We need an overhead gantry handling robot for our machining lines. Our own automation group will build it, eight a year, one to a line, and the plant's fitters will look after it. It stands on three portals, one behind the other. The front one picks castings up and sets them down. The rear two work as a pair and turn a casting over, a full 180 degrees, between operations.

Payload is 50 kg at each of the two tools. The casting has a lug at each end to lift by, and two 24.1 mm locating holes 390 mm apart, give or take 0.2 mm. I need 1,600 mm of travel along the front portal, 1,300 mm along the rear pair and 500 mm of lift on both. Travel should reach 1 m/s, lift 0.25 m/s, and a half turn should take no more than 4 s. It should repeat within 0.5 mm. It runs three shifts in coolant mist. If air or power fails, or somebody hits the emergency stop, neither the casting nor a vertical axis may drop.

The bay is 4.0 m along the portals by 3.8 m across, with 3.8 m of headroom, and everything that moves has to stay inside. Keep the whole thing under 3.7 t. The floor takes M20 anchors but is up to 10 mm out of level. You get 400 V with 10.75 kW of motor rating, and air at 6 bar. The hall's cable duct comes down over the right-hand ends of the rear pair, 2,729 mm above the floor, and wants four M10 bolts on 70 x 300 mm. The site supplies the fence and the control cabinet.

## Design

## What has to be moved, and what must not fall

Masses here are estimates until pieces are weighed.

- **Front carriage:** carriage 120 kg, ram 85, gripper 50, casting 50: about 305 kg.
- **Rear pair:** two carriages, two rams, their link, the turn-over unit and a casting: about 800 kg.
- **Heaviest ram:** about 290 kg hangs on it, or 2.8 kN.
- **Hard stop:** from 1.18 m/s in 125 mm is 1.18² / (2 x 0.125) = 5.6 m/s², so the rear pair needs 800 x 5.6 = 4.5 kN.

## Four choices that set the layout

| Question | Chosen | Alternative, and why it loses |
|---|---|---|
| Beam | Aluminium extrusion 200 x 260 mm, 20 mm flanges | The same section in steel weighs about 405 kg instead of 140. Three add 0.8 t and break the 3.7 t limit. A steel tube with 8 mm walls leaves 6 mm of thread under a rail seat. |
| Turn-over unit | A cradle hung between both rear rams | On one ram, 175 kg at 755 mm gives 1.3 kNm. The 140 x 100 x 10 mm ram tilts enough to drop the casting about 1 mm. |
| Ram weight | Air balance cylinder beside each ram | The servo could hold 2.8 of its 4.4 kN, but would stand at 64% of rated force all day. |
| Grip | Finger and pads hook under the lugs | The cylinder squeezes with 1,260 x 80 / 420 = 240 N. At a friction of 0.15 on two sides that holds 72 N, against 491 N of weight. |

## Portals on an uneven floor

Four columns are 160 mm square tube with 8 mm walls. Gussets at the foot and a 600 mm knee at the head stiffen them along the beam. If the two tall left ones took the rear pair's whole 4.5 kN stop, each would sway FL³/12EI = 0.35 mm. The two rear right columns are 160 x 200 mm, shorter, and carry a bolted side frame, one weldment with both beam heads on it.

Each floor plate stands on jack screws with a nominal gap of 17 mm. It is levelled, anchored through 50 mm openings in the foot plate, and grouted.

A 4 kN carriage in mid-span bends a beam FL³/48EI = 0.2 mm (I about 1.55 x 10⁸ mm⁴). The upper tie between the rear beams carries the stand for the cable duct.

## Travel and lift

Six equal 1.5 kW servos, one 1 kW and one 750 W use the 10.75 kW exactly. Every rack is module 3 with a 20-tooth pinion of 30 mm pitch radius.

| Axis | Available | Needed |
|---|---|---|
| Travel, 8:1 | 4.8 x 8 x 0.94 / 0.03 = 1.2 kN rated, 3.0 kN peak, 1.18 m/s | Rear: 4.5 kN from two drives, 6.0 kN peak |
| Lift, 30:1 | 4.8 x 30 x 0.92 / 0.03 = 4.4 kN, 0.31 m/s | 2.8 kN with no air |
| Balance cylinder, 100 mm bore | 736 N a bar | 3.8 bar |
| Two rail brakes on each ram | 5.0 kN, closed by springs | 2.8 kN |

Rails lie above and below the beam, so the overhanging ram loads the blocks as a couple. Its moment is 4 kN x 213 mm = 0.85 kNm, or about 1.5 kN sideways on each block; they are rated at 38 kN. The blocks seal and oil themselves, and felt pinions oil the racks; whether that lasts three shifts in mist is still to be tested.

Once a ram stands still, a spring pin presses on a strip of holes on its face and drops into the next one, at most 18 mm on. The rail brakes stop the fall; the pin only secures the ram.

## Turning 50 kg over between two rams

The casting sits about 300 mm from the swivel axis: 50 x 9.81 x 0.3 = 147 Nm. The cradle, about 125 kg centred 0.26 m out, adds 320 Nm. The drive gives 3.2 x 237.5 x 0.73 = 555 Nm through a 5:1 angle gearbox, a 15:1 worm set and an 18:57 spur pair.

A servo and reducer in line with the axis would also work, but would stand about 500 mm out from the wrist. The folded drive keeps the motor upright beside the ram.

Two rams never run perfectly together. The cradle therefore hangs on a disc coupling at the wrist and in a floating, self-aligning bearing at the tail. One degree over about 1,315 mm allows 22 mm of height difference, and the control trips at 5 mm.

The length of the rear rams follows from the turn. With the lifts 75 mm below home the swivel axis stands 720 mm above the floor, and the turning cradle, which reaches 675 mm, clears it by 45 mm. That leaves 75 + 430 = 505 mm of lift, so 500 mm keeps the ram off its upper buffer. Rams 70 mm longer would hold the turned cradle at home height or above and leave only 430 mm.

A round pin and a diamond pin enter the casting's holes. Two clamps with spring-set rod locks of 1.4 kN each hold it upside down.

## The gripper

The left arm swings on a self-locking worm gearbox. At its farthest inward, 33° from plumb, half the casting brings 245 N x 0.188 m = 46 Nm and the arm's own weight about 8 Nm. The right arm is driven by a 63 mm cylinder with a rod lock. At 6 bar it would squeeze with 320 N and add 320 N x 0.289 m = 93 Nm: 147 Nm in all, against the 130 Nm rated.

A regulator on the cylinder's closing port therefore holds the air there to 4.5 bar. The squeeze is 240 N, and the left arm holds 46 + 69 + 8 = 123 Nm, which the worm does without the motor. Those 7 Nm to spare assume that each lug carries half the casting, which is still to be checked: above 57% the gearbox is overloaded, so the buyer must give the centre of gravity.

In a hard stop the casting pushes along the beam with 50 x 5.6 = 280 N, more than the squeeze. The rod lock must therefore close as soon as the casting is gripped and stay closed until it is set down: its 3,200 N hold 3,200 x 80 / 420 = 610 N at the pad. Toward the left arm the same push adds up to 280 N x 0.289 m = 81 Nm for a moment. That makes 204 Nm, under the gearbox's peak of 260 Nm. An emergency stop on the way down gives less: the lift servo's rotor, geared 30:1, acts like about 1,000 kg beside the ram's 185 kg. Rail and motor brakes, 5.0 and 9.0 kN, slow both at about 12 m/s², which adds 54 x 12 / 9.81 = 66 Nm and makes 189 Nm. Both stops at once would make 270 Nm, so the control must not let the front ram travel while it is being lowered.

## Materials and processes at eight a year

| Pieces | Material | Process, and what it asks |
|---|---|---|
| Columns, ties, posts | S355 tube | Sawn square and welded |
| Gussets, flanges, knees | S235 plate | Cut flat; blunt toes where seams end |
| Beams | 6063-T6 | Extruded (24 beams are 3.4 t a year); rail and rack seats ground over their length |
| Carriage plates | 6061-T6 | Milled as flat plates and bolted together |
| Rams | S355 tube | Welded first, then seats milled, so that distortion is cut away |
| Wrist housing | Cast iron | Sand cast; 1° draft outside, 1.5° inside, milling stock on rim and faces |
| Gripper arms | 7075-T6 | Milled |
| Output and tail shafts | 42CrMo4 | Turned, seats ground |
| Pinion shaft, gripper pins | 16MnCr5 | Turned, seats ground |
| Pinion guards, lift hoods | DC01 | Cut and folded |

Rails, racks, pinions, worm set, reducers, servos, cylinders, brakes, chains and enclosures are bought. A fitting plate on each guide block and rail brake is ground to the measured gap, so the gap needs no close tolerance; the rail seats must still be parallel.

## Lines to the moving axes

Power, bus and air start at sockets on two left columns. They run along a tray behind the beam and through a closed energy tube to the carriage. Tool lines continue through a hanging chain of 150 mm radius and down inside the ram. The junction boxes hold 24 V only.

## Building and servicing

1. Level the floor plates, stand the columns and bolt on the ties.
2. Fit rails, blocks and rack to each beam on the bench and lift it on, then add the upper tie and the end stops.
3. Build the carriages on their blocks and fit the drives.
4. Set each ram between its cheeks, slide in the fitting plates and close the front plate.
5. Hang the cylinders, link the rear carriages and fit the energy chains.
6. Hang gripper, wrist, cradle and tail bearing, then run the lines.

For service the front plate comes off to reach the ram's blocks; on the rear carriages the chain bracket comes off first. The fall lock comes off with the plate, so the ram must first rest on a stand that carries its 2.8 kN. Its balance cylinder must then be vented, or it could lift the loosened ram. The oil plugs and breather are on the wrist's cover.

## Check against the brief

| Target | Verdict |
|---|---|
| 50 kg a tool | Swivel met by calculation: 470 of 555 Nm. Left arm not shown: 123 of 130 Nm if each lug carries half the casting, but overloaded if its lug carries more than 57% |
| Travel 1,600 / 1,300 mm | Met: 1,840 / 1,510 mm between buffers |
| Lift 500 mm | Met: 600 mm on both, and 505 mm at the rear while the cradle is past 90° |
| 1 m/s, 0.25 m/s | Met: 1.18 and 0.31 m/s |
| Half turn in 4 s | Met by calculation: 180 / 76 = 2.4 s, which leaves 1.6 s for ramps |
| Repeat within 0.5 mm | To be tested |
| Nothing drops | Holding force met, 5.0 against 2.8 kN on a ram and 2.8 against 0.5 kN in the clamps; gripper open until the casting's centre of gravity is known; stopping distance to be tested |
| Bay 4.0 x 3.8 m, 3.8 m high | Met: 3,540 x 3,350 mm; about 3,340 mm to the top cable bend with the rear rams up |
| Under 3.7 t | Estimated 3.0 to 3.3 t; to be weighed |
| 400 V, 10.75 kW | Met, with nothing spare |
| Locating holes, duct, anchors, floor | Pins not shown: their screws have 1 mm of play, so dowels or a gauge must set them 390 mm apart. Rest met: duct seat at 2,729 mm, holes on 70 x 300 mm; 22 mm anchor holes; 17 mm gap against 10 mm |
| Air at 6 bar | To be tested |
| Three shifts in mist | To be tested; servos and valve terminals first need a protection class |

Weak spots that stay open:

- The rail brakes open at 5.5 bar. I estimate 5.6 bar there while both rear cylinders draw air. The loss must be worked out; if it is greater, the brakes need their own line.
- The cradle may pass 90° only with the rear lifts no lower than 75 mm below their home height. It then clears the floor by 45 mm, or 35 mm where the floor is 10 mm high.
- At the left end the turned cradle passes the column gussets by an estimated 29 mm, but the buffers may give 40 mm. Bumpers 40 mm longer are needed, and would leave 1,470 mm of travel.
- The left arm is only 20 mm thick. Half the casting on its long finger lowers the lug about 1 mm. This is steady, so it can be taught out.

## A ram without its pin

Safe work on a ram's blocks is missed until there is a stand for the ram. Two things have to be worked out: how high it stands under the gripper, the wrist and the tail bearing, and how it keeps a loosened ram from tipping. The model that follows doesn't have the stand, and that holds up its release.

design.py (build123d, millimetres) builds the pieces and their assembly, and ends with product, the parts list, where each made piece names the folder of its shop programs. Its other words: bodies: what moves as one, the first standing still; joins: how the copies of a body hold; joints: a tree, each at 0 in the pose drawn; stops: copies that meet at the end of a range; loops: pins that close a linkage; couples: gears, screws, belts and cables; springs: their two ends; cables: drawn only; order: each copy with the way it comes from, and how far; show: about six seconds of the product at work; yearly: how many are made in a year; spec: the ratings, loads, sizes and flows of such a product; drives: what moves each axis; tools: tool points with their payload. Part 1 of 5:

FILE: design.py
"""Three-portal gantry handling system: a gripper on the front portal, a turn-over cradle between the two rear ones."""
from collections import defaultdict
from functools import cache
from math import acos, asin, atan, atan2, ceil, cos, degrees, hypot, pi, radians, sin, sqrt, tan

from build123d import *


X, Y, Z = Vector(1, 0, 0), Vector(0, 1, 0), Vector(0, 0, 1)


def pair(half, middle=0):
    return (middle - half, middle + half)


def grid(xs, ys):
    return [(x, y) for x in xs for y in ys]


def polar(radius, angle):
    return (radius * cos(radians(angle)), radius * sin(radians(angle)))


def ring(diameter, count, start=0, x=0, y=0):
    return [(x + u, y + v) for u, v in (polar(diameter / 2, start + 360 * k / count) for k in range(count))]


# A span is (from, to). A tube is (width, depth, wall, corner radius). A turned form is (start, (diameter, end), ...); a cone adds its diameter at the end.

# Stock and fasteners
PLATE, RIB, WEB, ALU = 20, 12, 8, 25
TIGHT, FIT, PLAY, LEAD_IN = 0.012, 0.02, 0.05, 0.5
CLEAR = {5: 5.5, 6: 6.6, 8: 9, 10: 11, 12: 13.5, 16: 17.5, 20: 22}
SINK = {6: 11, 8: 15, 10: 18}
PITCH, FINE_PITCH, SWITCH_PITCH = {5: 0.8, 6: 1, 8: 1.25, 10: 1.5, 12: 1.75, 16: 2, 20: 2.5}, 1.5, 1
CAP_HEAD = {5: (8.5, 4), 6: (10, 5), 8: (13, 6), 10: (16, 8), 12: (18, 10), 16: (24, 14)}  # ISO 4762: diameter, key
BUTTON_HEAD = {6: (10.5, 3.3, 4), 8: (14, 4.4, 5)}  # ISO 7380: diameter, height, key
SMALL_TUBE, TUBE_CAP_T = (60, 60, 6, 9), 8

# Portals: place across, height of the beam's underside, turn (the third faces backward)
PORTALS = {1: (0, 1850, 0), 2: (1300, 2040, 0), 3: (2300, 2040, 180)}
TWIN_SPAN = PORTALS[3][0] - PORTALS[2][0]
CARRIAGE_AT = {1: -350, 2: -305, 3: 305}
CYLINDER_SIDE = {1: 1, 2: -1, 3: 1}
LIFT = (-170, 430)

# Feet and columns, from the column's centre with x outward
COLUMN_X = 1515
COLUMN, DEEP_COLUMN = (160, 160, 8, 12), (160, 200, 8, 12)
FACE = COLUMN[0] / 2
FLOOR_PLATE, FLOOR_Z = ((-405, 255), pair(290)), 17
FOOT_PLATE, NUT_H, NUT_FLATS = ((-365, 215), pair(250)), 18, 30
FOOT_Z = FLOOR_Z + PLATE + NUT_H
COLUMN_Z = FOOT_Z + PLATE
STUDS, STUD_LENGTH = grid((-335, -75, 185), pair(220)), 100
JACKS, JACK_LENGTH = grid((-385, -75, 235), pair(270)), 50
ANCHORS, ANCHOR_ACCESS = [(-290, 0), (160, 0), *grid((0,), pair(170))], 50  # on site the floor plate is grouted, and M20 anchors are set through the foot plate
TALL_GUSSET, TALL_ANGLE = (250, 585, 10, 25), 150  # base, height, top land, toe
SHORT_GUSSET, SHORT_ANGLE = (115, 225, 10, 25), 60
HEAD_PLATE, SEAT_BOLTS = ((-350, 115), pair(105)), grid((-280, -125, 100), pair(84))
NOSE_X, NOSE_H, NOSE_W, KNEE_H, KNEE_W, KNEE_LAND, KNEE_STRIP = -305, 75, 140, 600, 124, 10, 565  # the screw heads stand 10 from the knee, clear of its welds
SOCKET_Z, SOCKET_PAD, SOCKET_BOLTS = 800, (pair(66), pair(105)), grid(pair(55), pair(95))
SOCKET_BODY, SOCKET_EARTH, SOCKET_WAYS, SOCKET_WAY = (124, 170, 70), (-45, -130), [(0, 0), *ring(90, 6, 30)], (26, 20, 24)  # a connector: outside, bore, height
EYE, EYE_SLOT, EYE_Z = ((0, 60), pair(66)), (112, 26), (1150, 1500)

# Ties and the right side frame
TIE, TIE_Z = (160, 100, 6, 10), 1700
TIE_UNDER, TIE_TOP = pair(TIE[1] / 2, TIE_Z)
TIE_PAD, TIE_BOLTS = (pair(80), (-90, 125)), grid(pair(50), (-71, 90))
TIE_START = FACE + 2 * PLATE
CAP_PLATE, CAP_BOLTS = (pair(80), pair(145)), grid(pair(38), pair(123))
TIE_END = PORTALS[3][0] + CAP_PLATE[1][1]
TIE_GUSSET, TIE_GUSSET_X = [(0, -210), (0, -42), (47, -42), (47, 0), (180, 0), (180, -15), (12, -210)], -66
POST, POST_X = (100, 200, 6, 10), 30
BOARD_Z, BOARD_FLANGE, BOARD_BOLT, BOARD_BOLT_Z, SHEET, SHEET_R = (20, 165), 55, 35, (70, 150), 3, 3
BOARD_X = COLUMN_X + POST_X - POST[0] / 2
POST_BOLT_Z = (40, 80)
FENCE_BOLTS, POST_VENT = grid((25,), (35, 170)), (25, 135)  # the guard fence is hung on these screws on site

# Upper tie between the rear beams, with the stand on which the site's cable duct lands
UPPER_TIE_Z = 120
DUCT_X, DUCT_Y, DUCT_TABLE_X = -130, pair(310), (-155, 25)
DUCT_POST_H, DUCT_POST_Y, DUCT_SPACER_H = 410, pair(230), 85
DUCT_SPACERS, DUCT_SEAT_X = grid((DUCT_X,), pair(260)), pair(55, DUCT_X)
DUCT_BOLTS = grid(pair(35, DUCT_X), pair(150))

# Beam, from the middle of its underside, with the ram toward -y
BEAM_END, BEAM_W, BEAM_H = 1630, 200, 260
BEAM_FLANGE, BEAM_WALL, BEAM_WEB, BEAM_CORNER = 20, 8, 8, 40
BEAM_GROOVES, BEAM_GROOVE = (25, 45, 215, 235), (2, 6)
END_PLATE = [(-100, 0), (100, 0), (100, 260), (-10, 330), (-100, 330)]
END_BOLTS = [(-64, 18), (-64, 242), (64, 242)]
STOP_BAR_Y, STOP_BAR_Z, STOP_CAP = -65, 295, (pair(35), (-43, 35))
BUFFER_D, BUFFER_L, UPPER_BUFFER_Z, LOWER_BUFFER = 60, 70, 305, (-38, -38)
BUFFER_X, REAR_BUFFER_X = COLUMN_X + NOSE_X - PLATE, 1550
CAM_TRACKS, CAM_W, CAM_L, LONG_CAM_L, CAM_EDGE = (110, 190), 20, 320, 390, 15
CAMS = [(-1030, CAM_TRACKS[1]), (-865, CAM_TRACKS[0]), (100, CAM_TRACKS[0])]
LONG_CAMS = grid(pair(LONG_CAM_L / 2, 330), CAM_TRACKS[1:])  # one edge passes a switch 190 to 380 before each buffer, a second 20 to 90 before it; a full stop takes 125
TRAY_X, TRAY_Z, TRAY = (-1500, -300), 12, (225, 70, 40)  # width, back, lip
TRAY_BOLTS = grid(range(-1440, -300, 360), (62,))
RECEIVER_AT, RECEIVER, RECEIVER_OUT, RECEIVER_BOLTS = (800, 130), (150, 620), 85, grid(pair(332), pair(50))

# Size 30 profile rails and their blocks. Rails and racks lie against the shoulders of seats that are machined into beam and ram,
# and on each block lies a fitting plate that is ground to the gap measured there
RAIL_W, RAIL_H, RAIL_WAIST, RAIL_PITCH, RAIL_SINK = 28, 26, (20, 11, 17), 80, 12
BLOCK, BLOCK_GAP, WIPER_L, BLOCK_THREAD, BLOCK_BOLTS = (98, 60, 45), 6, 14, 13, grid(pair(20), pair(20))
TRAVEL_RAIL, SHORT_RAIL, LONG_RAIL, RAIL_Y = 2240, 1280, 1600, -42
SEAT_DEPTH, SEAT_R, RAIL_SEAT, FITTING_PLATE = 2, 8, (-RAIL_W / 2, RAIL_W / 2 + 3), (BLOCK[0] - 2 * WIPER_L, BLOCK[1])
RAIL_BRAKE, BRAKE_PORT = (130, 90), (-37, 28)  # two on each ram hold 5000 N, against 2000 to 3000 N of weight

# Racks and pinions, bought hardened and ground; the mesh is set in the play of the top plate's and the drive foot's holes
MODULE, PINION_TEETH, BACKLASH = 3, 20, 0.1
PINION_R, RACK_PITCH, RACK_W = MODULE * PINION_TEETH / 2, pi * MODULE, 29
RACK_TEETH = {"Travel": 212, "Lift": 106}
RACK_BOLTS = {kind: grid([125 * (k - (count - 1) / 2) for k in range(count)], (-15,)) for kind, count in (("Travel", 16), ("Lift", 8))}
RACK_Y, RACK_SEAT = 91, {"Travel": (MODULE - RACK_W, 18), "Lift": (MODULE - RACK_W, 5)}
PINION, PINION_BORE, SHRINK = (-68, (66, -40), (50, -12)), (-68, (32, -12)), 0.035  # shrunk on, it holds 500 N m without its key
DRIVE_KEY, DRIVE_KEY_Z = (10, 8, 50, 5), -40  # DIN 6885: width, height, length, depth in the shaft
FELT_TEETH, FELT_Z, FELT_BORE, FELT_FLATS, FELT_STUD = 17, (-63, -40), 12, 17, 10  # a felt pinion, fed by a lubricator, oils each pinion and rack
FELT_AT, FELT_INLET = (0, MODULE * (PINION_TEETH + FELT_TEETH) / 2), (-FELT_FLATS / 2 / cos(pi / 6), 0, -34)
FELT_PLATE = {"Travel": ALU, "Lift": 15}  # the plates that carry reducer and axle

# Planetary reducer and servo (110 spigot, M8 on a 130 circle)
REDUCER_L, REDUCER_RATIO = {"Travel": 130, "Lift": 160}, {"Travel": 8, "Lift": 30}
REDUCER_FLANGE, REDUCER_SPIGOT, REDUCER_D, REDUCER_BOLTS = 140, 80, 112, grid(pair(60), pair(60))
SERVO_W, SERVO_SPIGOT, SERVO_BOLTS, SERVO_SHAFT, FLANGE_T, ADAPTER_T = 118, 110, ring(130, 4, 45), 22, 12, 16
COLLAR_OVER, COLLAR_Z, COLLAR_SLIT, COLLAR_SCREW = 28, (-30, -8), 1.5, (5.5, 5, -22)  # screw: beside the shaft, seat, height
SERVO_STACK, SERVO_SOCKET = (150, 190, 225), (85, 120)  # ends of stator, brake, encoder; reach and height

# Carriage, from the ram's centre line along the beam
SADDLE_X, SADDLE_Y = pair(200), (-140, -115)
SADDLE_Z = (-BLOCK[2], BEAM_H + BLOCK[2])
DECK = SADDLE_Z[1] + ALU
BOX_Z = (SADDLE_Z[0] - ALU, DECK)
DECK_BACK, TRAVEL_BLOCKS, LIFT_BLOCKS = 200, pair(110), (-15, 275)  # the blocks stay on their rails with the buffers squeezed by 40
TRAVEL_END = BUFFER_X - BUFFER_L - SADDLE_X[1]
BUMPER, BUMPER_HOLE = (-20, (12, -3), (9.4, 0), (40, 128), (50, 140)), (8, 100)  # on the trolley's left, so that the turned cradle stops short of the columns
DECK_BOLTS = grid((-175, -60, 60, 175), (sum(SADDLE_Y) / 2,))
TRAVEL_BLOCK_BOLTS = [(x + u, RAIL_Y + v) for x in TRAVEL_BLOCKS for u, v in BLOCK_BOLTS]
CHEEK_MID, CHEEK_HALF = BEAM_H / 2, DECK - BEAM_H / 2
LIFT_RUNNERS = (LIFT_BLOCKS[0], CHEEK_MID, LIFT_BLOCKS[1])  # block, brake, block
LIFT_BLOCK_BOLTS = [(u, z + v) for z in LIFT_RUNNERS for u, v in BLOCK_BOLTS]
RAM, RAM_Y = (140, 100, 10, 15), -255
CHEEK_T, CHEEK_SINK, CHEEK_Y = 40, 23, (-340, SADDLE_Y[0])
CHEEK_IN = RAM[0] / 2 + BLOCK[2]
CHEEK_OUT = CHEEK_IN + CHEEK_T
CHEEK_BOLT_Z = (-25, 130, 285)
CHEEK_BOLTS = grid(pair(CHEEK_IN + CHEEK_T / 2), CHEEK_BOLT_Z)
SIDE_BOLTS, SIDE_PAD = grid(pair(68), (190, 310)), pair(85)
LUBRICATOR_Y, LUBRICATOR = -298, (-10, (10, 0), (26, 20), (32, 55), (39, 120))
FRONT_X, FRONT_POCKET, POCKET_DEPTH, POCKET_R = pair(CHEEK_OUT), ((-60, 112), (-22, 85)), 10, 12
FRONT_Y = CHEEK_Y[0] - PLATE
HATCH_AT, HATCH, HATCH_HOLE, HATCH_BOLTS = (-94, 242), (60, 36, 6), 20, grid(pair(21), (0,))  # over a hole for looking at rail and block
TRAVEL_DRIVE, LIFT_DRIVE = (-120, RACK_Y + PINION_R), (PINION_R, -135, 420)
PINION_GUARD, PINION_GUARD_Y, PINION_GUARD_BOLTS, GUARD_T = (130, 108, 50), 210, grid(pair(48), (55,)), 1.5
GUARD_PORT = (PINION_GUARD[0] / 2, PINION_GUARD_Y - TRAVEL_DRIVE[1] - FELT_AT[1], PINION_GUARD[2] + GUARD_T + ALU + FELT_INLET[2])
OIL_GROMMET = (-2 * GUARD_T, (9.2, -GUARD_T), (8, 0), (11, GUARD_T))  # round the felt pinion's oil line
LIFT_HOOD, LIFT_HOOD_NOTCH, LIFT_HOOD_LIP, LIFT_HOOD_BOLTS = (184, 68, 162), (-22, 31), 50, pair(30)
DRIVE_FOOT, DRIVE_FOOT_BOLTS = (pair(112), (0, 110)), grid(pair(99), (35, 93))
DRIVE_FACE, DRIVE_FACE_T, DRIVE_RIB, DRIVE_RIB_X = (pair(88), (-90, 75)), FELT_PLATE["Lift"], (105, 145, 10, 10), 79
STOP_X, LIFT_STOP, LIFT_STOP_Z, STOP_BOLTS = -46, (32, 60, 62), 130, grid((0,), pair(15))
LIFT_BUFFER, LIFT_BUFFER_OUT, DOG = (-10, (8, 0), (30, 30)), 46, (32, 60, 32)
STOP_REACH = LIFT_STOP[1] / 2 + LIFT_BUFFER[2][1] + DOG[1] / 2
DOGS = (LIFT_STOP_Z - STOP_REACH - LIFT[1], LIFT_STOP_Z + STOP_REACH - LIFT[0])
SWITCHES, SWITCH = [(-180, CAM_TRACKS[1]), *grid((180,), CAM_TRACKS)], (-26, (12, 0), (19, 5), (11, 20))  # set by their nuts to 2 over the cams
LOCK_Z, LOCK, LOCK_BOLTS, LOCK_STROKE, LOCK_PIN = 30, (70, 80, 58), grid(pair(25), pair(30)), 12, 12  # the rail brakes stop a fall; the pin secures the ram once it stands
LOCK_NOSE, LOCK_REACH, LOCK_SPRING = 22, 32, (20 + LOCK_STROKE, 50)  # the spring is 45 long when free
MANIFOLD_AT, MANIFOLD, MANIFOLD_BOLTS = (172, 40), (40, 80, 45), grid((0,), pair(32))

# Balance cylinder: 100 bore, 25 rod, trunnions
CYLINDER_X, CYLINDER_BORE, CYLINDER_D, CYLINDER_CAP, CYLINDER_ROD = 250, 100, 110, (120, 40), 25
TIE_RODS, PISTON_T, TRUNNION_D, TRUNNION_UP, ROD_OUT = grid(pair(44.5), pair(44.5)), 30, 25, 300, 650
OVERRUN = 15  # spare stroke at each end, so that the buffers stop the ram and not the piston
CYLINDER_L = LIFT[1] - LIFT[0] + 2 * OVERRUN + PISTON_T + 2 * CYLINDER_CAP[1]
TRUNNION_W, TRUNNION_L, CYLINDER_PAD = 132, 25, pair(92)  # ISO 15552 MT4: TM and TL
TRUNNION_BLOCK, TRUNNION_Y = ((CHEEK_OUT + ALU - CYLINDER_X, 26), pair(26)), (TRUNNION_W + ALU) / 2 + 0.2
TRUNNION_BOLTS = [(y, z) for y in pair(TRUNNION_Y) for _, z in STOP_BOLTS]
ROD_JOINT_H = 70
ROD_JOINT = (-19.5, (20, 0), (44, 12), (56, 52), (34, ROD_JOINT_H))  # M20 x 1.5 at both ends
PORT_D, PORT_PITCH, PORT_Z, REGULATOR_OUT = 21, 1.814, CYLINDER_CAP[1] / 2 - TRUNNION_UP, 35  # G1/2

# Rams
RAM_TOP, RAM_FOOT = 658, {1: -700, 2: -1085, 3: -1085}  # the turned cradle clears the floor by 45 with the rear lifts at -75
TRUNNION_Z = {k: z + ROD_OUT + TRUNNION_UP for k, z in RAM_FOOT.items()}
RAIL_TOP, LIFT_RACK_Z = 645, LIFT_DRIVE[2] - 29 * RACK_PITCH
RAM_FOOT_PLATE, RAM_BOLTS = ((-112, 290), pair(90)), grid((-95, 100, 200), pair(64))
RAM_GUSSET, RAM_GUSSET_Y = (210, 72, 15, 22), 36
CABLE_HOLE, OUTLET_UP, GROMMET = 44, 95, (36, 52, 3)  # bore, rim, lip
STRIP, STRIP_Z, STRIP_HOLE, STRIP_PITCH = (60, 960, 10), {1: LOCK_Z - 120, 2: LOCK_Z - 280, 3: LOCK_Z - 280}, 14, 20  # the holes cover the whole stroke
STRIP_BOLTS = grid(pair(20), range(-450, 451, 300))
HEAD_BOLTS = grid(pair(48), pair(28))
RAM_HEAD = [(70, 50), (-70, 50), (-262, -140), (-262, -270), (-178, -270), (-178, -160), (-60, -160), (70, -50)]
HEAD_Z, HEAD_PLUG, HEAD_EARTH = RAM_TOP + RIB, (-228, -205), (-168, -100)
HEAD_WEB = [(0, 0), (125, 0), (125, -150), (50, -150), (0, -100)]
PLUG, PLUG_BOLTS = (44, 94, 95), grid((0,), pair(55))

# Energy chains of the lifts: links in the fixed and in the moving run
CHAIN_R, CHAIN_H, CHAIN_W, CHAIN_SIDE, CHAIN_BAR, CHAIN_EYE, CHAIN_PIN, CHAIN_PLAY = 150, 54, 90, 7, (26, 6), 40, 16, 0.1
CHAINS, BEND_LINKS, CHAIN_SWING = {1: (4, 4), 2: (6, 10), 3: (6, 10)}, 7, 32
CHAIN_PITCH = 2 * CHAIN_R * sin(pi / 2 / BEND_LINKS)
CHAIN_SHOULDER = CHAIN_H / 2 * tan(radians(CHAIN_SWING) / 2) + CHAIN_PLAY
CHAIN_BOLT, CHAIN_BOLTS, CHAIN_TAIL, CHAIN_SOLE = 50, pair(25), (28, 72), 8
CHAIN_OUT, LIFT_CHAIN_Y, LIFT_CHAIN_TOP = CHAIN_R + CHAIN_H / 2 + CHAIN_SOLE, -460, 525
GUIDE_PLATE = (pair(50), (-265, HEAD_Z - LIFT_CHAIN_TOP - CHAIN_BOLT))
REAR_FIXED_Z = LIFT_CHAIN_TOP + (CHAINS[2][0] - CHAINS[2][1]) * CHAIN_PITCH + CHAIN_BOLT
BRACKET_BASE, BRACKET_BOLTS = ((-60, CHAIN_OUT + RIB), (195, 320)), grid((-40, 90), (215, 300))

# Closed energy tubes of the travels, which roll in the trays
TRAVEL_LOOP, FIXED_END_X, TOW_X = (-780, 265, TRAY_Z + SHEET + CHAIN_OUT), -40, -130
TUBE_D, TUBE_HOLDER, FEED_PITCH, FEED_Y, FEED_TURN_X = 54, (44, 84, 2 * (CHAIN_OUT - CHAIN_R)), 15, 165, -200
FEEDS = {"air": 180, "travel": 120, "control": 240, "tool": None, "far travel": 300, "lift": 60, "far lift": 0}  # side by side in the tray; in the tube, at these angles round the tool's
TOW, TOW_T, TOW_R, TOW_BOLTS = (112, 85, 90), 5, 6, pair(28)
TOW_TOP = TRAVEL_LOOP[2] + CHAIN_OUT + TOW_T

# Mast, trolley frame and junction boxes
MAST_AT, MAST_FOOT, MAST_BOLTS, MAST_TOP, MAST_ARM_Z = (CHAIN_OUT - 30, 145), (84, 108), grid(pair(28), pair(44)), 930, 635
MAST_ARM_Y, MAST_PLUG_Y, CHAIN_PLATE = (LIFT_CHAIN_Y - 50, MAST_AT[1] - 30), -310, (pair(50), (-60, 85))
MAST_BUS_X = 115  # the tool's bus runs between the ram's rail and the mast's plug
MAST_CHEEK = [(100, 335), (150, 335), (150, 570), (290, 570), (330, 625), (330, 665), (100, 665)]
GIRDER, GIRDER_Z, GIRDER_END, GIRDER_FLANGE = (80, 160, 5, 8), 270, 745, (170, 360)
CROSS_TUBE, CROSS_X = (80, 40, 4, 6), (550, 690)
STRIKER_X, STRIKER_Z = CROSS_X[1] + CROSS_TUBE[0] / 2, (290, 390)
TROLLEY_END = REAR_BUFFER_X - BUFFER_L - PLATE - STRIKER_X
JUNCTION, JUNCTION_Z, JUNCTION_WALL, JUNCTION_R, LID_H = (260, 200, 94), 860, 5, 8, 18
JUNCTION_POST, JUNCTION_BOLTS, JUNCTION_GRIP, LID_BOLTS = (108, 60), grid(pair(121), pair(73)), 53, grid(pair(120), pair(90))  # all screws stand outside the seal
LID_GASKET = (3, 2, 2.5)  # width, squeezed, free
TERMINAL_Y, MODULE_Y, UNIT_BOLTS = -28, 62, pair(96)  # 37 between them for the wires
UNIT_HOLES = grid(UNIT_BOLTS, (TERMINAL_Y, MODULE_Y))
ENTRY_Z, ENTRY_HOLES, TRUNK_HOLE = 50, grid(range(-84, 45, 32), pair(16)), (84, 0)
GLAND, TRUNK_GLAND, GLAND_THREAD = (16, 19, 25), (25, 30, 32), 8  # thread, flats, height
BOX_EARTH, LUG, LUG_BARREL = (-96, -82), (11, 1.2), (8, (6, 18))

# Gripper, from the middle of the ram foot's underside; finger and pad hook under the work's lugs
GRIP_TOP, GRIP_WEB, GRIP_WEB_Y = ((-265, 235), pair(85)), ((-365, 372), (-85, -PLATE)), 40
GRIP_LEG = [(-365, -22), (-265, -22), (-265, -172), (-90, -172), (-90, -305), (-255, -305), (-255, -520), (-305, -520), (-365, -330)]
HOSE_GUARD, GUARD_BOLTS = ((-260, -130), (-100, -PLATE - 1)), grid((-235, -155), (-55,))
LEG_BOLTS = grid((-348, -282), (-37, -69))
RIGHT_PIVOT, LEVER, GRIP_STROKE = (335, -50), 80, (-28, 52)
ANCHOR_AT, ANCHOR_W, ANCHOR_BOLTS = (-175, RIGHT_PIVOT[1] - LEVER), 50, pair(14)
GRIP_SPAN = RIGHT_PIVOT[0] - ANCHOR_AT[0]
GRIP_BARREL, GRIP_PISTON, GRIP_BORE = (90, 425), 335, 63
GRIP_REGULATOR = (GRIP_PISTON - 78, 20, 24)  # closing port, diameter, height; at 4.5 bar the left arm's gearbox stays within its rating
ARM_T, ARM_W, ARM_BEND_R, ARM_LINE = 40, 56, 45, [(0, 0), (0, -122), (-70, -192), (-70, -420)]
PIN_D, BUSH_D, FORK_W, CLIP = 16, 22, 75, (12, 23, 1.3)  # DIN 6799 clip: groove, outside, thickness
PIVOT_GRIP = 2 * (GRIP_WEB_Y + RIB)
PIN_LEAD_IN, PIN_FLOAT = 0.3, 0.2
FORK_SHIM = (22, 2)  # DIN 988, picked from 0.1 to 4 to suit the fork as welded and painted
PIVOT_STACK = PIVOT_GRIP + FORK_SHIM[1]
PIVOT_PIN, CLEVIS_PIN = ((-5, (24, 0), (PIN_D - PLAY, grip + PIN_FLOAT), (CLIP[0], grip + PIN_FLOAT + CLIP[2] + PLAY), (PIN_D - PLAY, grip + 6)) for grip in (PIVOT_STACK, FORK_W))
COLLAR_END = GRIP_WEB_Y - FORK_SHIM[1] - PIN_FLOAT / 2
PLAIN_BUSH_BORE, COLLAR_BUSH_BORE = (-20, (PIN_D, 20)), (1, (PIN_D, COLLAR_END))
PLAIN_BUSH, COLLAR_BUSH = (-20, (BUSH_D + 0.04, 20)), (1, (BUSH_D + 0.04, 20), (32, COLLAR_END))
LEFT_PIVOT, LEFT_POSE, LEFT_SWING, LINK_L, LINK_W = (-140, -250), -12, (-15, 45), 345, 58
ARM_BOX, ARM_BOX_T, ARM_BOX_BOLTS, ARM_WORM_UP, ARM_RATIO = (pair(50), (-50, 72)), 80, grid(pair(35), (-35, 57)), 30, 100
ARM_MOTOR, ARM_MOTOR_SHAFT, ARM_MOTOR_BOLTS, ARM_ENCODER = (78, 270), 14, ring(92, 4, 45), (0, (56, 12), (42, 55))
LINK_OUT, LINK_HOLES, HUB_CAP, HUB_CAP_BORE = 98, grid((110, 275), (0,)), (0, (62, 50), (40, 68)), (0, (33, 7), (25, 14), (CLEAR[8], 50), (SINK[8], 68))
ARM_SHAFT, ARM_SHAFT_END, ARM_JOURNAL, SPIGOT_D = 25, 130, 38, 20
ARM_SPLINE = (6, 26, 32, 6)
FINGER, PAD = (-18, (SPIGOT_D - FIT, 0), (50, 230)), (-38, (SPIGOT_D - FIT, 0), (62, 40))  # they reach 60 to each side of the ram's middle
REAR_PAD, REAR_PAD_BORE = (0, PAD[2]), (0, (CLEAR[10], 10), (SINK[10], PAD[2][1]))
FINGER_CAP, FINGER_CAP_BORE = (0, (54, 10)), (0, (CLEAR[10], 10))
SENSOR_BLOCK, SENSOR, SENSOR_Z, SENSOR_BOLTS = (46, 40, 36), (70, 30, 20), -365, grid(pair(12), (0,))

# Wrist, from the swivel axis in the middle of the housing
SWIVEL_X, SWIVEL, HOUSING_X, HOUSING_Z, HOUSING_R, WALL_OUT, COVER_T = -100, (-5, 185), (-145, 255), pair(140), 12, 90, 14
RIM_Y = WALL_OUT - COVER_T  # the ground cover lies on the milled rim, metal to metal, with anaerobic flange sealant
HOLLOW, HOLLOW_R, FRONT_WALL, DRAFT, INNER_DRAFT, CAST_FILLET, CAST_STOCK, SIDE_STOCK = ((-125, 235), pair(124)), 16, 15, 1, 1.5, 4, 4, 5.8
TOP_BOLTS = [(-x - SWIVEL_X, y) for x, y in RAM_BOLTS]
FACE_HOLES, FACE_PLUG, FACE_PITCH = grid((-100, 115, 195), pair(105)), (-8, (8, 0)), 1  # they hold the casting down for milling, and are then plugged with sealant
FACE_Y, SPOT_FACES, DOWEL = WALL_OUT + CAST_STOCK, (130, 120), (10, 24)
END_WALLS = (HOUSING_X[0] + PLATE / 2, HOUSING_X[1] - PLATE / 2)
COVER_BOLTS = grid((-130, -40, 55, 150, 240), pair(132)) + grid(END_WALLS, pair(44))
COVER_DOWELS = list(zip(END_WALLS, (90, -90)))
SPUR_MODULE, SPUR_TEETH, ANGLE_RATIO = 4, (18, 57), 5
WORM_MODULE, WORM_STARTS, WHEEL_TEETH, WORM_R = 4, 2, 30, 20  # 80 centres; 300 MPa on the flanks at the rated torque and 360 at the peak, of 520 allowed
WHEEL_R, WORM_LEAD, SPUR_CENTRES = WORM_MODULE * WHEEL_TEETH / 2, pi * WORM_MODULE * WORM_STARTS, SPUR_MODULE * sum(SPUR_TEETH) / 2
WORM_X, WORM_Y, WORM_Z = 150, -20, 70
MID_Z = WORM_Z - WORM_R - WHEEL_R
MID_X = sqrt(SPUR_CENTRES**2 - MID_Z**2)
SHAFTS = [(0, 0), (MID_X, MID_Z)]
MID_PHASE = (180 - degrees(asin(MID_Z / SPUR_CENTRES)) * sum(SPUR_TEETH)) / SPUR_TEETH[0]
WORM_PHASE = -90 - 360 * (MID_X - WORM_X + WHEEL_R * radians(MID_PHASE)) / WORM_LEAD
BEARING_Y, BIG_BEARING, MID_BEARING, WORM_BEARING, TIP_BEARING = 62, (45, 75, 20), (30, 55, 17), (25, 62, 25.4), (20, 42, 12)
MID_SEAT, WORM_SEAT, TIP_SEAT = (bore + TIGHT for bore, _, _ in (MID_BEARING, WORM_BEARING, TIP_BEARING))  # m5, against shoulders
TIP_FLOAT = 1  # the bearing in the neck places the worm; the tip bearing's outer ring slides in an H7 seat, this far off its bottom
BIG_SEAT = BIG_BEARING[0] + 0.04  # p6
NOSE_D, FLANGE_END, HUB_END = 40, 160, 176
TAIL_NOSE, OUTPUT_NOSE = (((NOSE_D - PLAY, end - 4), (32.6, end - 0.5), (35, end + 11)) for end in (FLANGE_END, HUB_END))  # M35 x 1.5 for a KM7 locknut
OUTPUT_SHAFT = (-102, (BIG_SEAT, -BEARING_Y), (56, 14), (50 + SHRINK, 61), (BIG_SEAT, 102), *OUTPUT_NOSE)
TAIL_SHAFT, TAIL_BORE = (11, (35, 22.5), (32.6, 26), (BIG_BEARING[0] + FIT, 72), (54, 102), *TAIL_NOSE), (11, (24, TAIL_NOSE[-1][1]))
GEAR, GEAR_BORE, GEAR_HOLES = (14, (80, 16), (SPUR_MODULE * (SPUR_TEETH[1] + 2), 56), (58, BEARING_Y)), (14, (50, BEARING_Y)), (ring(145, 6, 30), 40)
PINION_SHAFT = (-79, (MID_SEAT, -61), (35 + SHRINK, -4), (46, 13), (SPUR_MODULE * (SPUR_TEETH[0] + 2), 58), (38, BEARING_Y), (MID_SEAT, 79))
WHEEL, WHEEL_BORE = (-BEARING_Y, (42, -59), (64, -36), (2 * WHEEL_R + 3 * WORM_MODULE, -4)), (-BEARING_Y, (35, -4))
SHAFT_LOCKNUT, WORM_LOCKNUT, WORM_END_D = (35, 52, 8), (25, 38, 7), 20
WORM = (-70, (TIP_SEAT, -58), (26, -30), (2 * (WORM_R + WORM_MODULE), 30), (28, 70), (34, 138), (WORM_SEAT, 160), (22.6, 163), (25, 173), (WORM_END_D - FIT, 225))
GEAR_KEY, GEAR_KEY_Z, WHEEL_KEY, WHEEL_KEY_Z = (14, 9, 40, 5.5), 37, (10, 8, 45, 5), -32
FLANGE_KEY, FLANGE_KEY_Z, WORM_KEY, WORM_KEY_Z = (12, 8, 45, 5), 129, (6, 6, 32, 3.5), 204
HUB_KEY, HUB_KEY_Z = (12, 8, 63, 5), 137
TWIN_KEYS = (Rot(0, 0, 0), Rot(0, 0, 180))  # gear and hub take the output torque on two keys each
SEAL_GROOVE, O_RINGS, O_RING, LIP_SEAL, CAP_OUT, CAP_SINK = (82, 86.2), (87, 67), 3, (45, 62, 8), 100, 4
CAP_THREAD, NECK_THREAD, COVER_THREAD = 7.5, 11, 18  # blind, so that no oil creeps along them
SHIM_T = 1  # picked in steps of 0.05 to preload the taper rollers
CAP_SEATS, NECK_SEAT = (92, 72), 72  # H7
OPEN_CAP = (BEARING_Y, (CAP_SEATS[0] - PLAY, SEAL_GROOVE[0]), (O_RINGS[0], SEAL_GROOVE[1]), (CAP_SEATS[0] - PLAY, WALL_OUT + SHIM_T), (126, CAP_OUT))
OPEN_CAP_BORE, OPEN_CAP_BOLTS = (BEARING_Y, (BIG_BEARING[1] - FIT, 82), (67, 88), (50, 92), (62, CAP_OUT)), ring(108, 6, 30)
BLIND_CAP = (BEARING_Y, (CAP_SEATS[1] - PLAY, SEAL_GROOVE[0]), (O_RINGS[1], SEAL_GROOVE[1]), (CAP_SEATS[1] - PLAY, WALL_OUT + SHIM_T), (116, CAP_OUT))
BLIND_CAP_BORE, BLIND_CAP_BOLTS = (BEARING_Y, (MID_BEARING[1] - FIT, 79), (48, 83), (0, CAP_OUT)), ring(96, 4, 45)
INDEX_DISC, INDEX_DISC_BORE = (0, (68, 8)), (0, (CLEAR[10], 8))
FLANGE, FLANGE_BORE, FLANGE_BOLTS = (102, (186, 120), (100, FLANGE_END)), (102, (NOSE_D, FLANGE_END)), ring(160, 6, 30)
FLANGE_DOWELS, FLANGE_DOWEL = ring(160, 3), (12, 28)
NECK_L, NECK_FLANGE_T, NECK_GROOVE = 75, 14, (-9, -4.8)
NECK = (-14, (NECK_SEAT - PLAY, NECK_GROOVE[0]), (O_RINGS[1], NECK_GROOVE[1]), (NECK_SEAT - PLAY, 0), (136, RIB), (92, NECK_L - NECK_FLANGE_T), (148, NECK_L))
NECK_BORE = (NECK[0], (54, 33), (WORM_BEARING[1], NECK_L))
GEARBOX_SPIGOT = NECK_BORE[1][1] + WORM_BEARING[2] - NECK_L
NECK_BOLTS, GEARBOX_BOLTS = ring(116, 4, 45), grid(pair(58), pair(27))
TIP_BOSS, TIP_PASSAGE = ((72, 92), (WORM_Z - 30, HOUSING_Z[1] + 10)), 34  # cast on, and bored in line with the neck's seat
GEARBOX, MOTOR_OUT, MOTOR_UP, HOOD_BOX_Z, HOOD_BOX_OUT, GEARBOX_PLUGS = (96, (-67, 48), 130), 67, 115, 255, 110, (20, -10, -40)
SWIVEL_SERVO_W, SWIVEL_SPIGOT, SWIVEL_BOLTS, SWIVEL_SHAFT, SWIVEL_STACK, HOOD_D = 100, 80, ring(115, 4, 45), 19, (185, 310, 338), 140
OIL_PLUG, BREATHER = (-12, (12, 0), (18, 4)), (-12, (12, 0), (17, 8), (20, 20))  # DIN 908 M12 x 1.5
OIL_PLUGS, BREATHER_AT = [(222, MID_Z + 5), (195, -116)], (195, 105)  # level and drain: the oil stands at the middle shaft's centre, so all four taper bearings dip
CABLE_POST, CABLE_BAR_AT, CABLE_BAR = [(-140, 0), (-15, 0), (-15, 45), (-40, 55), (-88, 210), (-140, 210)], (-110, 190), (16, 220)

# The cradle hangs on a disc coupling at the wrist and in a floating, self-aligning bearing at the tail,
# so that the two rams may stand 22 out of line and 5 out of span without loading its shafts
DISC_GAP, DISC_PACK, DISC_BUSH, FITTED_SCREW = (140, 156), (190, 120, 4), (26, 13), (-32, (10, -16), (FLANGE_DOWEL[0] - FIT, 0), (18, 9))  # ISO 7379
COUPLING_HUB, COUPLING_BORE, COUPLING_BOLTS = (102, (80, DISC_GAP[1]), (186, HUB_END)), (102, (NOSE_D, HUB_END)), ring(160, 3, 60)
TAIL_BEARING, TAIL_RING, TAIL_BOLTS, TAIL_HOLE = (137, 16, 110, 45), (-2, (58, 48)), grid(pair(52.5), pair(52.5)), 70  # flange and its thickness, boss and its height
SWIVEL_DOG, SWIVEL_DOG_X = (25, 55), 150
TAIL_STOP_Z = SWIVEL_DOG_X * sin(radians(-SWIVEL[0])) + SWIVEL_DOG[0] / 2 + LIFT_BUFFER[2][1]
TAIL_TOP, TAIL_RIB, TAIL_RIB_X = ((-170, 220), pair(WALL_OUT)), (140, 110, 10, 10), 86
TAIL_WALL = [(75, -75), (115, TAIL_STOP_Z), (170, TAIL_STOP_Z), (170, HOUSING_Z[1] - PLATE)]  # its right half

# Cradle, from the swivel axis midway between the rams
CRADLE_END = TWIN_SPAN / 2 - RAM_Y - FLANGE[1][1]
CRADLE_IN, CRADLE_HUB_R = CRADLE_END - PLATE, 96
CRADLE_ARM = [(0, -96), (330, -96), (380, -130), (460, -130), (460, 85), (370, 85), (250, 20), (130, 20), (48, 82)]
OUTER_TUBE, OUTER_X, INNER_X, BED_Z, BED_T = (60, 100, 6, 9), 430, 160, -30, 10
CRADLE_GUSSET, CRADLE_GUSSET_X, REST_FOOT_X, REST_FOOT_Z = (140, 115, 55, 10), 439, 280, (-170, -45)
REST_SCREWS, LOCK_NUT = (-540, -465, 105, 180), (18, 10.8)  # the cradle is set down on these screws and the two feet
BED, BED_BOLT_Y = ((130, 450), (-460, 550)), (-417, -145, 145, 417)
BED_NOTCH = (433, 465)  # clears the far gusset
BED_BOLTS = grid((INNER_X, OUTER_X), BED_BOLT_Y)
BED_WINDOWS = [((270, 390), (-420, -100)), ((270, 390), (20, 290))]
CLAMP_X, CLAMP_Y, CLAMP_STROKE, CLAMP_BODY, CLAMP_CAP, CLAMP_BORE = 300, (-40, 350), (-20, 60), (65, 186), 38, 50
CLAMP_BOLTS, CLAMP_NOSE, CLAMP_ROD_OUT, CLAMP_LOCK = grid(pair(23.25), pair(23.25)), 40, 85, 68  # ISO 21287, 50 bore, behind its rod lock
CLAMP_THREAD, CLAMP_THREAD_PITCH, CLAMP_THREAD_L = 12, 1.25, 22  # the rod's end, ISO 21287
STAND_BASE, STAND_BOLTS, STAND_X, STAND_H = ((130, 250), pair(55)), grid((145, 235), pair(43)), 170, 460
SHELF, SHELF_Z, SHELF_RIB = ((STAND_X + 30 - CLAMP_X, 42), pair(35)), 273, (60, 110, 10, 10)
CLAMP_PAD, PIN_LEAD = (0, (52, 14), (34, 40)), 10
REST_BUTTON = (0, (34, 45), (24, 52), (24, 52 + PIN_LEAD, 24 - 2 * PIN_LEAD * tan(radians(15))))  # the pins, as DIN 6321 B and C, enter the work and carry it on its side
DIAMOND, DIAMOND_BOLTS = [(14, 0), (0, 9), (-14, 0), (0, -9)], grid(pair(8.5), (0,))  # two screws keep its lands across the line of the pins
GUIDE_POST, GUIDE_POSTS = (0, (44, 330), (32, 365)), grid((225,), (110, 195))
LOCATOR_Y, LOCATOR = (-290, 485), [(135, 0), (245, 0), (262, 45), (385, 45), (410, 110), (330, 295), (135, 295)]
VALVE_PLATE, VALVE_AT, CRADLE_SENSOR_H = ((0, 220), (300, 440)), (150, 372), 180
VALVES, VALVE_BOLTS, TOOL_VALVES_AT = (130, 100, 70), grid(pair(57), (0,)), (-192, -32)

# Cable sizes
HYBRID_D, TRUNK_D, SIGNAL_D, SENSOR_D, EARTH_D = 12, 14, 7, 5, 5
HOSE_D, SMALL_HOSE_D, OIL_LINE_D, LANE = 10, 6, 4, 22
AIR_MAIN_D, AIR_MAIN_X = 16, 320  # 12 bore, from the sockets to the manifolds, which feed balance cylinders and rail brakes alike


# Sketches and features that many pieces share


def outline(points, radius=0):
    with BuildSketch() as shape:
        Polygon(*points, align=None)
        if radius:
            fillet(shape.vertices(), radius)
    return shape.sketch


def oblong(xs, ys, radius=0):
    return outline([(xs[0], ys[0]), (xs[1], ys[0]), (xs[1], ys[1]), (xs[0], ys[1])], radius)


def centred(width, depth, radius=0):
    return oblong(pair(width / 2), pair(depth / 2), radius)


def gusset(base, height, land, toe):
    return outline([(0, 0), (base, 0), (base, toe), (land, height), (0, height)])


def hollow(width, depth, wall, radius):
    with BuildSketch() as shape:
        RectangleRounded(width, depth, radius)
        RectangleRounded(width - 2 * wall, depth - 2 * wall, radius - wall, mode=Mode.SUBTRACT)
    return shape.sketch


def folded(width, near, far, t, radius):
    """Section of a sheet with a flange up at x = 0 and, unless far is 0, another at x = width."""
    end = [(width, far), (width - t, far), (width - t, t)] if far else [(width, t)]
    with BuildSketch() as shape:
        Polygon((0, near), (0, 0), (width, 0), *end, (t, t), (t, near), align=None)
        for level, bend in ((t, radius), (0, radius + t)):
            fillet([v for v in shape.vertices() if abs(v.Y - level) < 1e-6 and (far or v.X < width / 2)], bend)
    return shape.sketch


def contour(outside, bore=None, lead_in=LEAD_IN):
    """Half section (radius, z) of a turned form, every outside corner chamfered."""

    def walk(form):
        starts = [form[0], *(run[1] for run in form[1:])]
        spots = [spot for start, (d, end, *cone) in zip(starts, form[1:]) for spot in ((d / 2, start), ((cone or [d])[0] / 2, end))]
        return [Vector(spot) for spot in dict.fromkeys(spots)]

    corners = walk(outside) + walk(bore or (outside[0], (0, outside[-1][1])))[::-1]
    points = []
    for before, here, after in zip(corners[-1:] + corners, corners, corners[1:] + corners[:1]):
        come, go = here - before, after - here
        size = min(lead_in, come.length / 3, go.length / 3)
        if size and here.X > 0 and come.cross(go).Z > 0:
            points += [here - come.normalized() * size, here + go.normalized() * size]
        else:
            points.append(here)
    return [(p.X, p.Y) for p in points]


def turn(outside, bore=None, lead_in=LEAD_IN, at=Pos(), mode=Mode.ADD):
    revolve(at * (Plane.XZ * outline(contour(outside, bore, lead_in))), Axis.Z.located(at), mode=mode)


def hollow_out(form, at=Pos()):
    turn(form, lead_in=0, at=at, mode=Mode.SUBTRACT)


def front(x=0, y=0, z=0):
    """An upright plate whose thickness runs toward the viewer."""
    return Pos(x, y, z) * Rot(90, 0, 0)


def back(x=0, y=0, z=0):
    return Pos(x, y, z) * Rot(-90, 0, 0)


def side(x=0, y=0, z=0, hand=1):
    """An upright plate whose thickness runs to the right, or to the left for hand -1."""
    return Location(Plane((x, y, z), Y * hand, X * hand))


def top(points, z=0, at=Pos()):
    return [at * Pos(x, y, z) for x, y in points]


def under(points, z=0, at=Pos()):
    return [at * Pos(x, y, z) * Rot(180, 0, 0) for x, y in points]


def facing(way, points):
    return [Location(Plane(point, z_dir=way)) for point in points]


def shifted(points, x, y):
    return [(u + x, v + y) for u, v in points]


def mirrored(points):
    return [(-x, y) for x, y in points]


def drill(spots, diameter, depth=None):
    """Plain or tapped holes; a thread is drawn at its major diameter."""
    with Locations(*spots):
        Hole(diameter / 2, depth)


def counterbore(spots, size, depth=None):
    with Locations(*spots):
        CounterBoreHole(CLEAR[size] / 2, SINK[size] / 2, depth or size + 1)


def seat(point, diameter, thickness):
    """A bored seat through a plate, with a lead-in on top."""
    with Locations((*point, thickness)):
        CounterSinkHole(diameter / 2, diameter / 2 + LEAD_IN, counter_sink_angle=90)


def key_place(key, shaft, z):
    return Location(Plane((shaft / 2 - key[3], 0, z), Z, X))


def key_seat(key, shaft, z, at=Pos()):
    with BuildSketch(at * key_place(key, shaft, z)) as slot:
        SlotOverall(key[2], key[0])
    extrude(slot.sketch, key[1], mode=Mode.SUBTRACT)


def keyway_top(key, bore):
    return bore / 2 - key[3] + key[1] + 0.3


def keyway(key, bore, span, at=Pos()):
    extrude(at * Pos(0, 0, span[0]) * oblong((0, keyway_top(key, bore)), pair(key[0] / 2)), span[1] - span[0], mode=Mode.SUBTRACT)


def ends(form):
    return (form[0], form[-1][1])


def hexagon(flats, z):
    return Pos(0, 0, z) * outline(ring(flats / cos(pi / 6), 6))


def rail_holes(length):
    count = length // RAIL_PITCH
    return [RAIL_PITCH * (k - (count - 1) / 2) for k in range(count)]


def cam_holes(length):
    return grid(pair(length / 2 - CAM_EDGE), (0,))


def rail_places(portal=None):
    """The middles of the two rails' undersides, on a beam or on a portal's ram."""
    if not portal:
        return top([(0, RAIL_Y)], BEAM_H - SEAT_DEPTH) + under([(0, RAIL_Y)], SEAT_DEPTH)
    return [Location(Plane((hand * (RAM[0] / 2 - SEAT_DEPTH), 0, RAIL_TOP - rail_length(portal) / 2), Z, X * hand)) for hand in (-1, 1)]


def rail_length(portal):
    return SHORT_RAIL if portal == 1 else LONG_RAIL


def rack_place(kind):
    return Pos(TRAVEL_DRIVE[0], RACK_Y, BEAM_H - SEAT_DEPTH) if kind == "Travel" else Location(Plane((0, RAM[1] / 2 - SEAT_DEPTH, LIFT_RACK_Z), Z, Y))


def guide_seats(portal):
    """The floors of a ram's seats for both rails and the rack."""
    bars = [(at, rail_length(portal), RAIL_SEAT) for at in rail_places(portal)] + [(rack_place("Lift"), RACK_TEETH["Lift"] * RACK_PITCH, RACK_SEAT["Lift"])]
    return [at * oblong(pair(length / 2 + SEAT_R), across, SEAT_R) for at, length, across in bars]


def spline(play=0):
    teeth, minor, major, width = ARM_SPLINE
    with BuildSketch() as shape:
        with PolarLocations(major / 4, teeth):
            Rectangle(major / 2 + 1, width - play)
        Circle(major / 2 - 8 * play, mode=Mode.INTERSECT)
        Circle((minor - play) / 2)
    return shape.sketch


def tooth_outline(module, teeth, backlash, over=0):
    """Involute teeth of 20 degrees, one tooth on +X."""
    pitch_r, angle = module * teeth / 2, radians(20)
    base_r, tip_r, root_r = pitch_r * cos(angle), pitch_r + module + over, pitch_r - 1.25 * module
    start_r = max(base_r, root_r)
    foot = min(module / 3, 0.6 * (start_r - root_r))

    def flank(r, tooth, hand, aside=0):
        roll = acos(min(1, base_r / r))
        half = (pi * module / 2 - backlash) / (2 * pitch_r) + tan(angle) - angle - tan(roll) + roll + aside / r
        return polar(r, 360 * tooth / teeth + hand * degrees(half))

    with BuildSketch() as wheel:
        with BuildLine():
            for k in range(teeth):
                for hand in (-1, 1):
                    Spline(*[flank(start_r + (tip_r - start_r) * f, k, hand) for f in (0, 0.15, 0.4, 0.7, 1)])
                    if foot:
                        RadiusArc(flank(root_r, k, hand, foot), flank(start_r, k, hand), -hand * 0.65 * module)
                RadiusArc(flank(tip_r, k, 1), flank(tip_r, k, -1), tip_r)
                RadiusArc(flank(root_r, k + 1, -1, foot), flank(root_r, k, 1, foot), root_r)
        make_face()
    return wheel.sketch


def cut_teeth(module, teeth, span):
    with BuildSketch(Plane.XY.offset(span[0])) as gaps:
        Circle(module * (teeth + 4) / 2)
        add(tooth_outline(module, teeth, BACKLASH, over=0.2), mode=Mode.SUBTRACT)
    extrude(gaps.sketch, span[1] - span[0], mode=Mode.SUBTRACT)


def worm_groove():
    """One turn of the worm's tooth gap."""
    half, slope, root, over = WORM_LEAD / WORM_STARTS / 4 + BACKLASH / 2, tan(radians(20)), -1.25 * WORM_MODULE, WORM_MODULE + 0.5
    with BuildPart() as groove:
        with BuildLine() as path:
            Helix(WORM_LEAD, WORM_LEAD, WORM_R)
        with BuildSketch(Plane.XZ):
            Polygon(*[(WORM_R + r, hand * (half + r * slope)) for hand, r in ((-1, root), (-1, over), (1, over), (1, root))], align=None)
        sweep(path=path.line, is_frenet=True)
    return groove.part


def wheel_gap(aside):
    """A section, so far from the worm wheel's middle, of the gap that the worm's thread rolls out; the gap lies on -Y."""
    slope, advance = tan(radians(20)), WORM_LEAD / 2 / pi

    def flank(reach, hand):
        """reach: from the worm's axis toward the wheel's."""
        r = hypot(reach, aside)
        thread = advance * atan(aside / reach) + hand * (WORM_LEAD / WORM_STARTS / 4 + BACKLASH / 2 - (r - WORM_R) * slope)
        contact = (reach - WORM_R) / (advance * aside / r**2 + hand * slope * reach / r)
        return Vector(contact, reach - WORM_R - WHEEL_R).rotate(Axis.Z, degrees((thread - contact) / WHEEL_R))

    tip, flanks = sqrt((WORM_R + 1.2 * WORM_MODULE) ** 2 - aside**2), []
    for hand in (-1, 1):
        depth = next(n / 50 for n in range(1, 1000) if flank(tip - n / 50, hand).length > WHEEL[3][0] / 2 + LEAD_IN)
        flanks.append([flank(tip - depth * n / 6, hand) for n in range(7)])
    roots = [points[0].normalized() * (WORM_R + WHEEL_R - tip) for points in flanks]
    with BuildSketch() as gap:
        with BuildLine():
            Spline(*flanks[0])
            Line(flanks[0][-1], flanks[1][-1])
            Spline(*flanks[1][::-1])
            Polyline(flanks[1][0], roots[1], roots[0], flanks[0][0])
        make_face()
    return Pos(0, 0, aside) * gap.sketch

def rail_section(play):
    waist, low, high = RAIL_WAIST
    step = (RAIL_W - waist) / 2
    half = [(RAIL_W / 2, 0), (RAIL_W / 2, low - step), (waist / 2, low), (waist / 2, high), (RAIL_W / 2, high + step), (RAIL_W / 2, RAIL_H + play)]
    return outline([(y + play, z) for y, z in half] + [(-y - play, z) for y, z in reversed(half)])


def collar_screw(shaft):
    """Where the screw of a clamping hub stands, from the motor's flange."""
    return back(shaft / 2 + COLLAR_SCREW[0], *COLLAR_SCREW[1:])


def reach_collar(shaft, at):
    """The hole through which a key reaches that screw."""
    hollow_out((0, (10, 70)), at * collar_screw(shaft))


# Feet, columns and ties


@cache
def make_floor_plate():
    with BuildPart() as part:
        extrude(oblong(*FLOOR_PLATE, 6), PLATE)
        drill(top(STUDS), 20)
        drill(top(JACKS), 12)
        drill(top(ANCHORS), CLEAR[20])
    return part.part


@cache
def make_foot_plate():
    with BuildPart() as part:
        extrude(oblong(*FOOT_PLATE, 6), PLATE)
        drill(top(STUDS + [(0, 0)]), CLEAR[20])  # the middle hole drains the column
        drill(top(ANCHORS), ANCHOR_ACCESS)
    return part.part


@cache
def make_front_column():
    with BuildPart() as part:
        extrude(hollow(*COLUMN), PORTALS[1][1] - PLATE - COLUMN_Z)
    return part.part


@cache
def make_tall_column():
    with BuildPart() as part:
        extrude(hollow(*COLUMN), PORTALS[2][1] - PLATE - COLUMN_Z)
    return part.part


@cache
def make_short_column():
    with BuildPart() as part:
        extrude(hollow(*DEEP_COLUMN), TIE_UNDER - 2 * PLATE - COLUMN_Z)
    return part.part


@cache
def make_tall_gusset():
    with BuildPart() as part:
        extrude(gusset(*TALL_GUSSET), RIB)
    return part.part


@cache
def make_short_gusset():
    with BuildPart() as part:
        extrude(gusset(*SHORT_GUSSET), RIB)
    return part.part


@cache
def make_head_plate():
    with BuildPart() as part:
        extrude(oblong(*HEAD_PLATE, 6), PLATE)
        drill(top(SEAT_BOLTS), CLEAR[16])
        drill(top([(POST_X, 0)]), CLEAR[8])  # vent
    return part.part


@cache
def make_knee_side():
    with BuildPart() as part:
        extrude(outline([(NOSE_X, 0), (NOSE_X, -NOSE_H), (-FACE - KNEE_LAND, -KNEE_H), (-FACE, -KNEE_H), (-FACE, 0)]), WEB)
    return part.part


@cache
def make_knee_strip():
    with BuildPart() as part:
        extrude(oblong((0, KNEE_STRIP), pair(KNEE_W / 2 - WEB)), WEB)
    return part.part


@cache
def make_knee_nose():
    with BuildPart() as part:
        extrude(oblong(pair(NOSE_W / 2), (-NOSE_H, 0)), PLATE)
        drill(top([LOWER_BUFFER]), 12)
    return part.part


@cache
def make_tie_pad():
    with BuildPart() as part:
        extrude(oblong(*TIE_PAD), PLATE)
        drill(top(TIE_BOLTS), 12)
    return part.part


@cache
def make_tie_flange():
    with BuildPart() as part:
        extrude(oblong(*TIE_PAD), PLATE)
        drill(top(TIE_BOLTS + [(0, 0)]), CLEAR[12])
    return part.part


@cache
def make_long_tie():
    with BuildPart() as part:
        extrude(hollow(*TIE), PORTALS[2][0] - 2 * TIE_START)
    return part.part


@cache
def make_short_tie():
    with BuildPart() as part:
        extrude(hollow(*TIE), TWIN_SPAN - 2 * TIE_START)
    return part.part


@cache
def make_side_tie():
    with BuildPart() as part:
        extrude(hollow(*TIE), TIE_END - TIE_START)
    return part.part


@cache
def make_tie_cap():
    with BuildPart() as part:
        extrude(centred(TIE[0], TIE[1], TIE[3]), TUBE_CAP_T)
    return part.part


@cache
def make_column_cap():
    with BuildPart() as part:
        extrude(oblong(*CAP_PLATE), PLATE)
        drill(top(CAP_BOLTS), CLEAR[12])
    return part.part


@cache
def make_tie_seat():
    with BuildPart() as part:
        extrude(oblong(*CAP_PLATE), PLATE)
        drill(top(CAP_BOLTS), 12)
    return part.part


@cache
def make_tie_gusset():
    with BuildPart() as part:
        extrude(outline(TIE_GUSSET), RIB)
    return part.part


@cache
def make_post():
    with BuildPart() as part:
        extrude(hollow(*POST), PORTALS[2][1] - PLATE - TIE_TOP)
        drill(facing(-X, [(-POST[0] / 2, -BOARD_BOLT, PORTALS[1][1] + z - TIE_TOP) for z in POST_BOLT_Z]), 6, POST[2] + 1)
        drill(top(FENCE_BOLTS, at=front(0, -POST[1] / 2)), 12, POST[2] + 1)
        drill(top([POST_VENT], at=front(0, -POST[1] / 2)), CLEAR[10], POST[2] + 1)
    return part.part


@cache
def make_post_rib():
    with BuildPart() as part:
        extrude(oblong((NOSE_X, POST_X - POST[0] / 2), (-NOSE_H, 0)), RIB)
    return part.part


@cache
def make_name_board():
    with BuildPart() as part:
        length = PORTALS[2][0] - BOARD_BOLT + CAM_EDGE - BEAM_W / 2
        extrude(Pos(0, 0, BOARD_Z[0]) * folded(length, BOARD_FLANGE, 0, SHEET, SHEET_R), BOARD_Z[1] - BOARD_Z[0])
        drill(facing(Y, [(length - CAM_EDGE, SHEET, z) for z in POST_BOLT_Z]), CLEAR[6])
        drill(facing(X, [(SHEET, BOARD_BOLT, z) for z in BOARD_BOLT_Z]), CLEAR[6])
    return part.part


@cache
def make_socket_pad():
    with BuildPart() as part:
        extrude(oblong(SOCKET_PAD[0], (SOCKET_EARTH[1] - CAM_EDGE, SOCKET_PAD[1][1]), 6), RIB)
        drill(top(SOCKET_BOLTS + [SOCKET_EARTH]), 6)
    return part.part


@cache
def make_cable_eye():
    with BuildPart() as part:
        extrude(oblong(*EYE), TUBE_CAP_T)
        with BuildSketch(Pos(EYE[0][1] / 2 + TUBE_CAP_T, 0)):
            SlotOverall(*EYE_SLOT, rotation=90)
        extrude(amount=TUBE_CAP_T, mode=Mode.SUBTRACT)
    return part.part


# Beams


def beam_seats():
    """Place and span, in the beam's section, of the seats for both rails and the rack; each span starts at its shoulder."""
    level = BEAM_H - SEAT_DEPTH
    return [(Pos(RAIL_Y, SEAT_DEPTH) * Rot(0, 0, 180), RAIL_SEAT), (Pos(RAIL_Y, level), RAIL_SEAT), (Pos(RACK_Y, level), RACK_SEAT["Travel"])]


def beam_section(stock=0):
    """A beam is too long for the mills, so its seats are extruded with stock and then ground"""
    inner, low, high = BEAM_W / 2 - BEAM_WALL, BEAM_FLANGE, (BEAM_H - BEAM_WEB) / 2
    half = [(inner - BEAM_CORNER, low), (inner, low + BEAM_CORNER), (inner, high)]
    chamber = half + [(-y, z) for y, z in reversed(half)]
    with BuildSketch() as shape:
        add(oblong(pair(BEAM_W / 2), (0, BEAM_H), 3))
        add(outline(chamber, 5), mode=Mode.SUBTRACT)
        add(outline([(y, BEAM_H - z) for y, z in reversed(chamber)], 5), mode=Mode.SUBTRACT)
        with Locations(*grid(pair((BEAM_W - BEAM_GROOVE[0]) / 2), BEAM_GROOVES)):
            Rectangle(*BEAM_GROOVE, mode=Mode.SUBTRACT)
        for at, span in beam_seats():
            add(at * oblong(span, (stock, SEAT_DEPTH)), mode=Mode.SUBTRACT)
    return shape.sketch
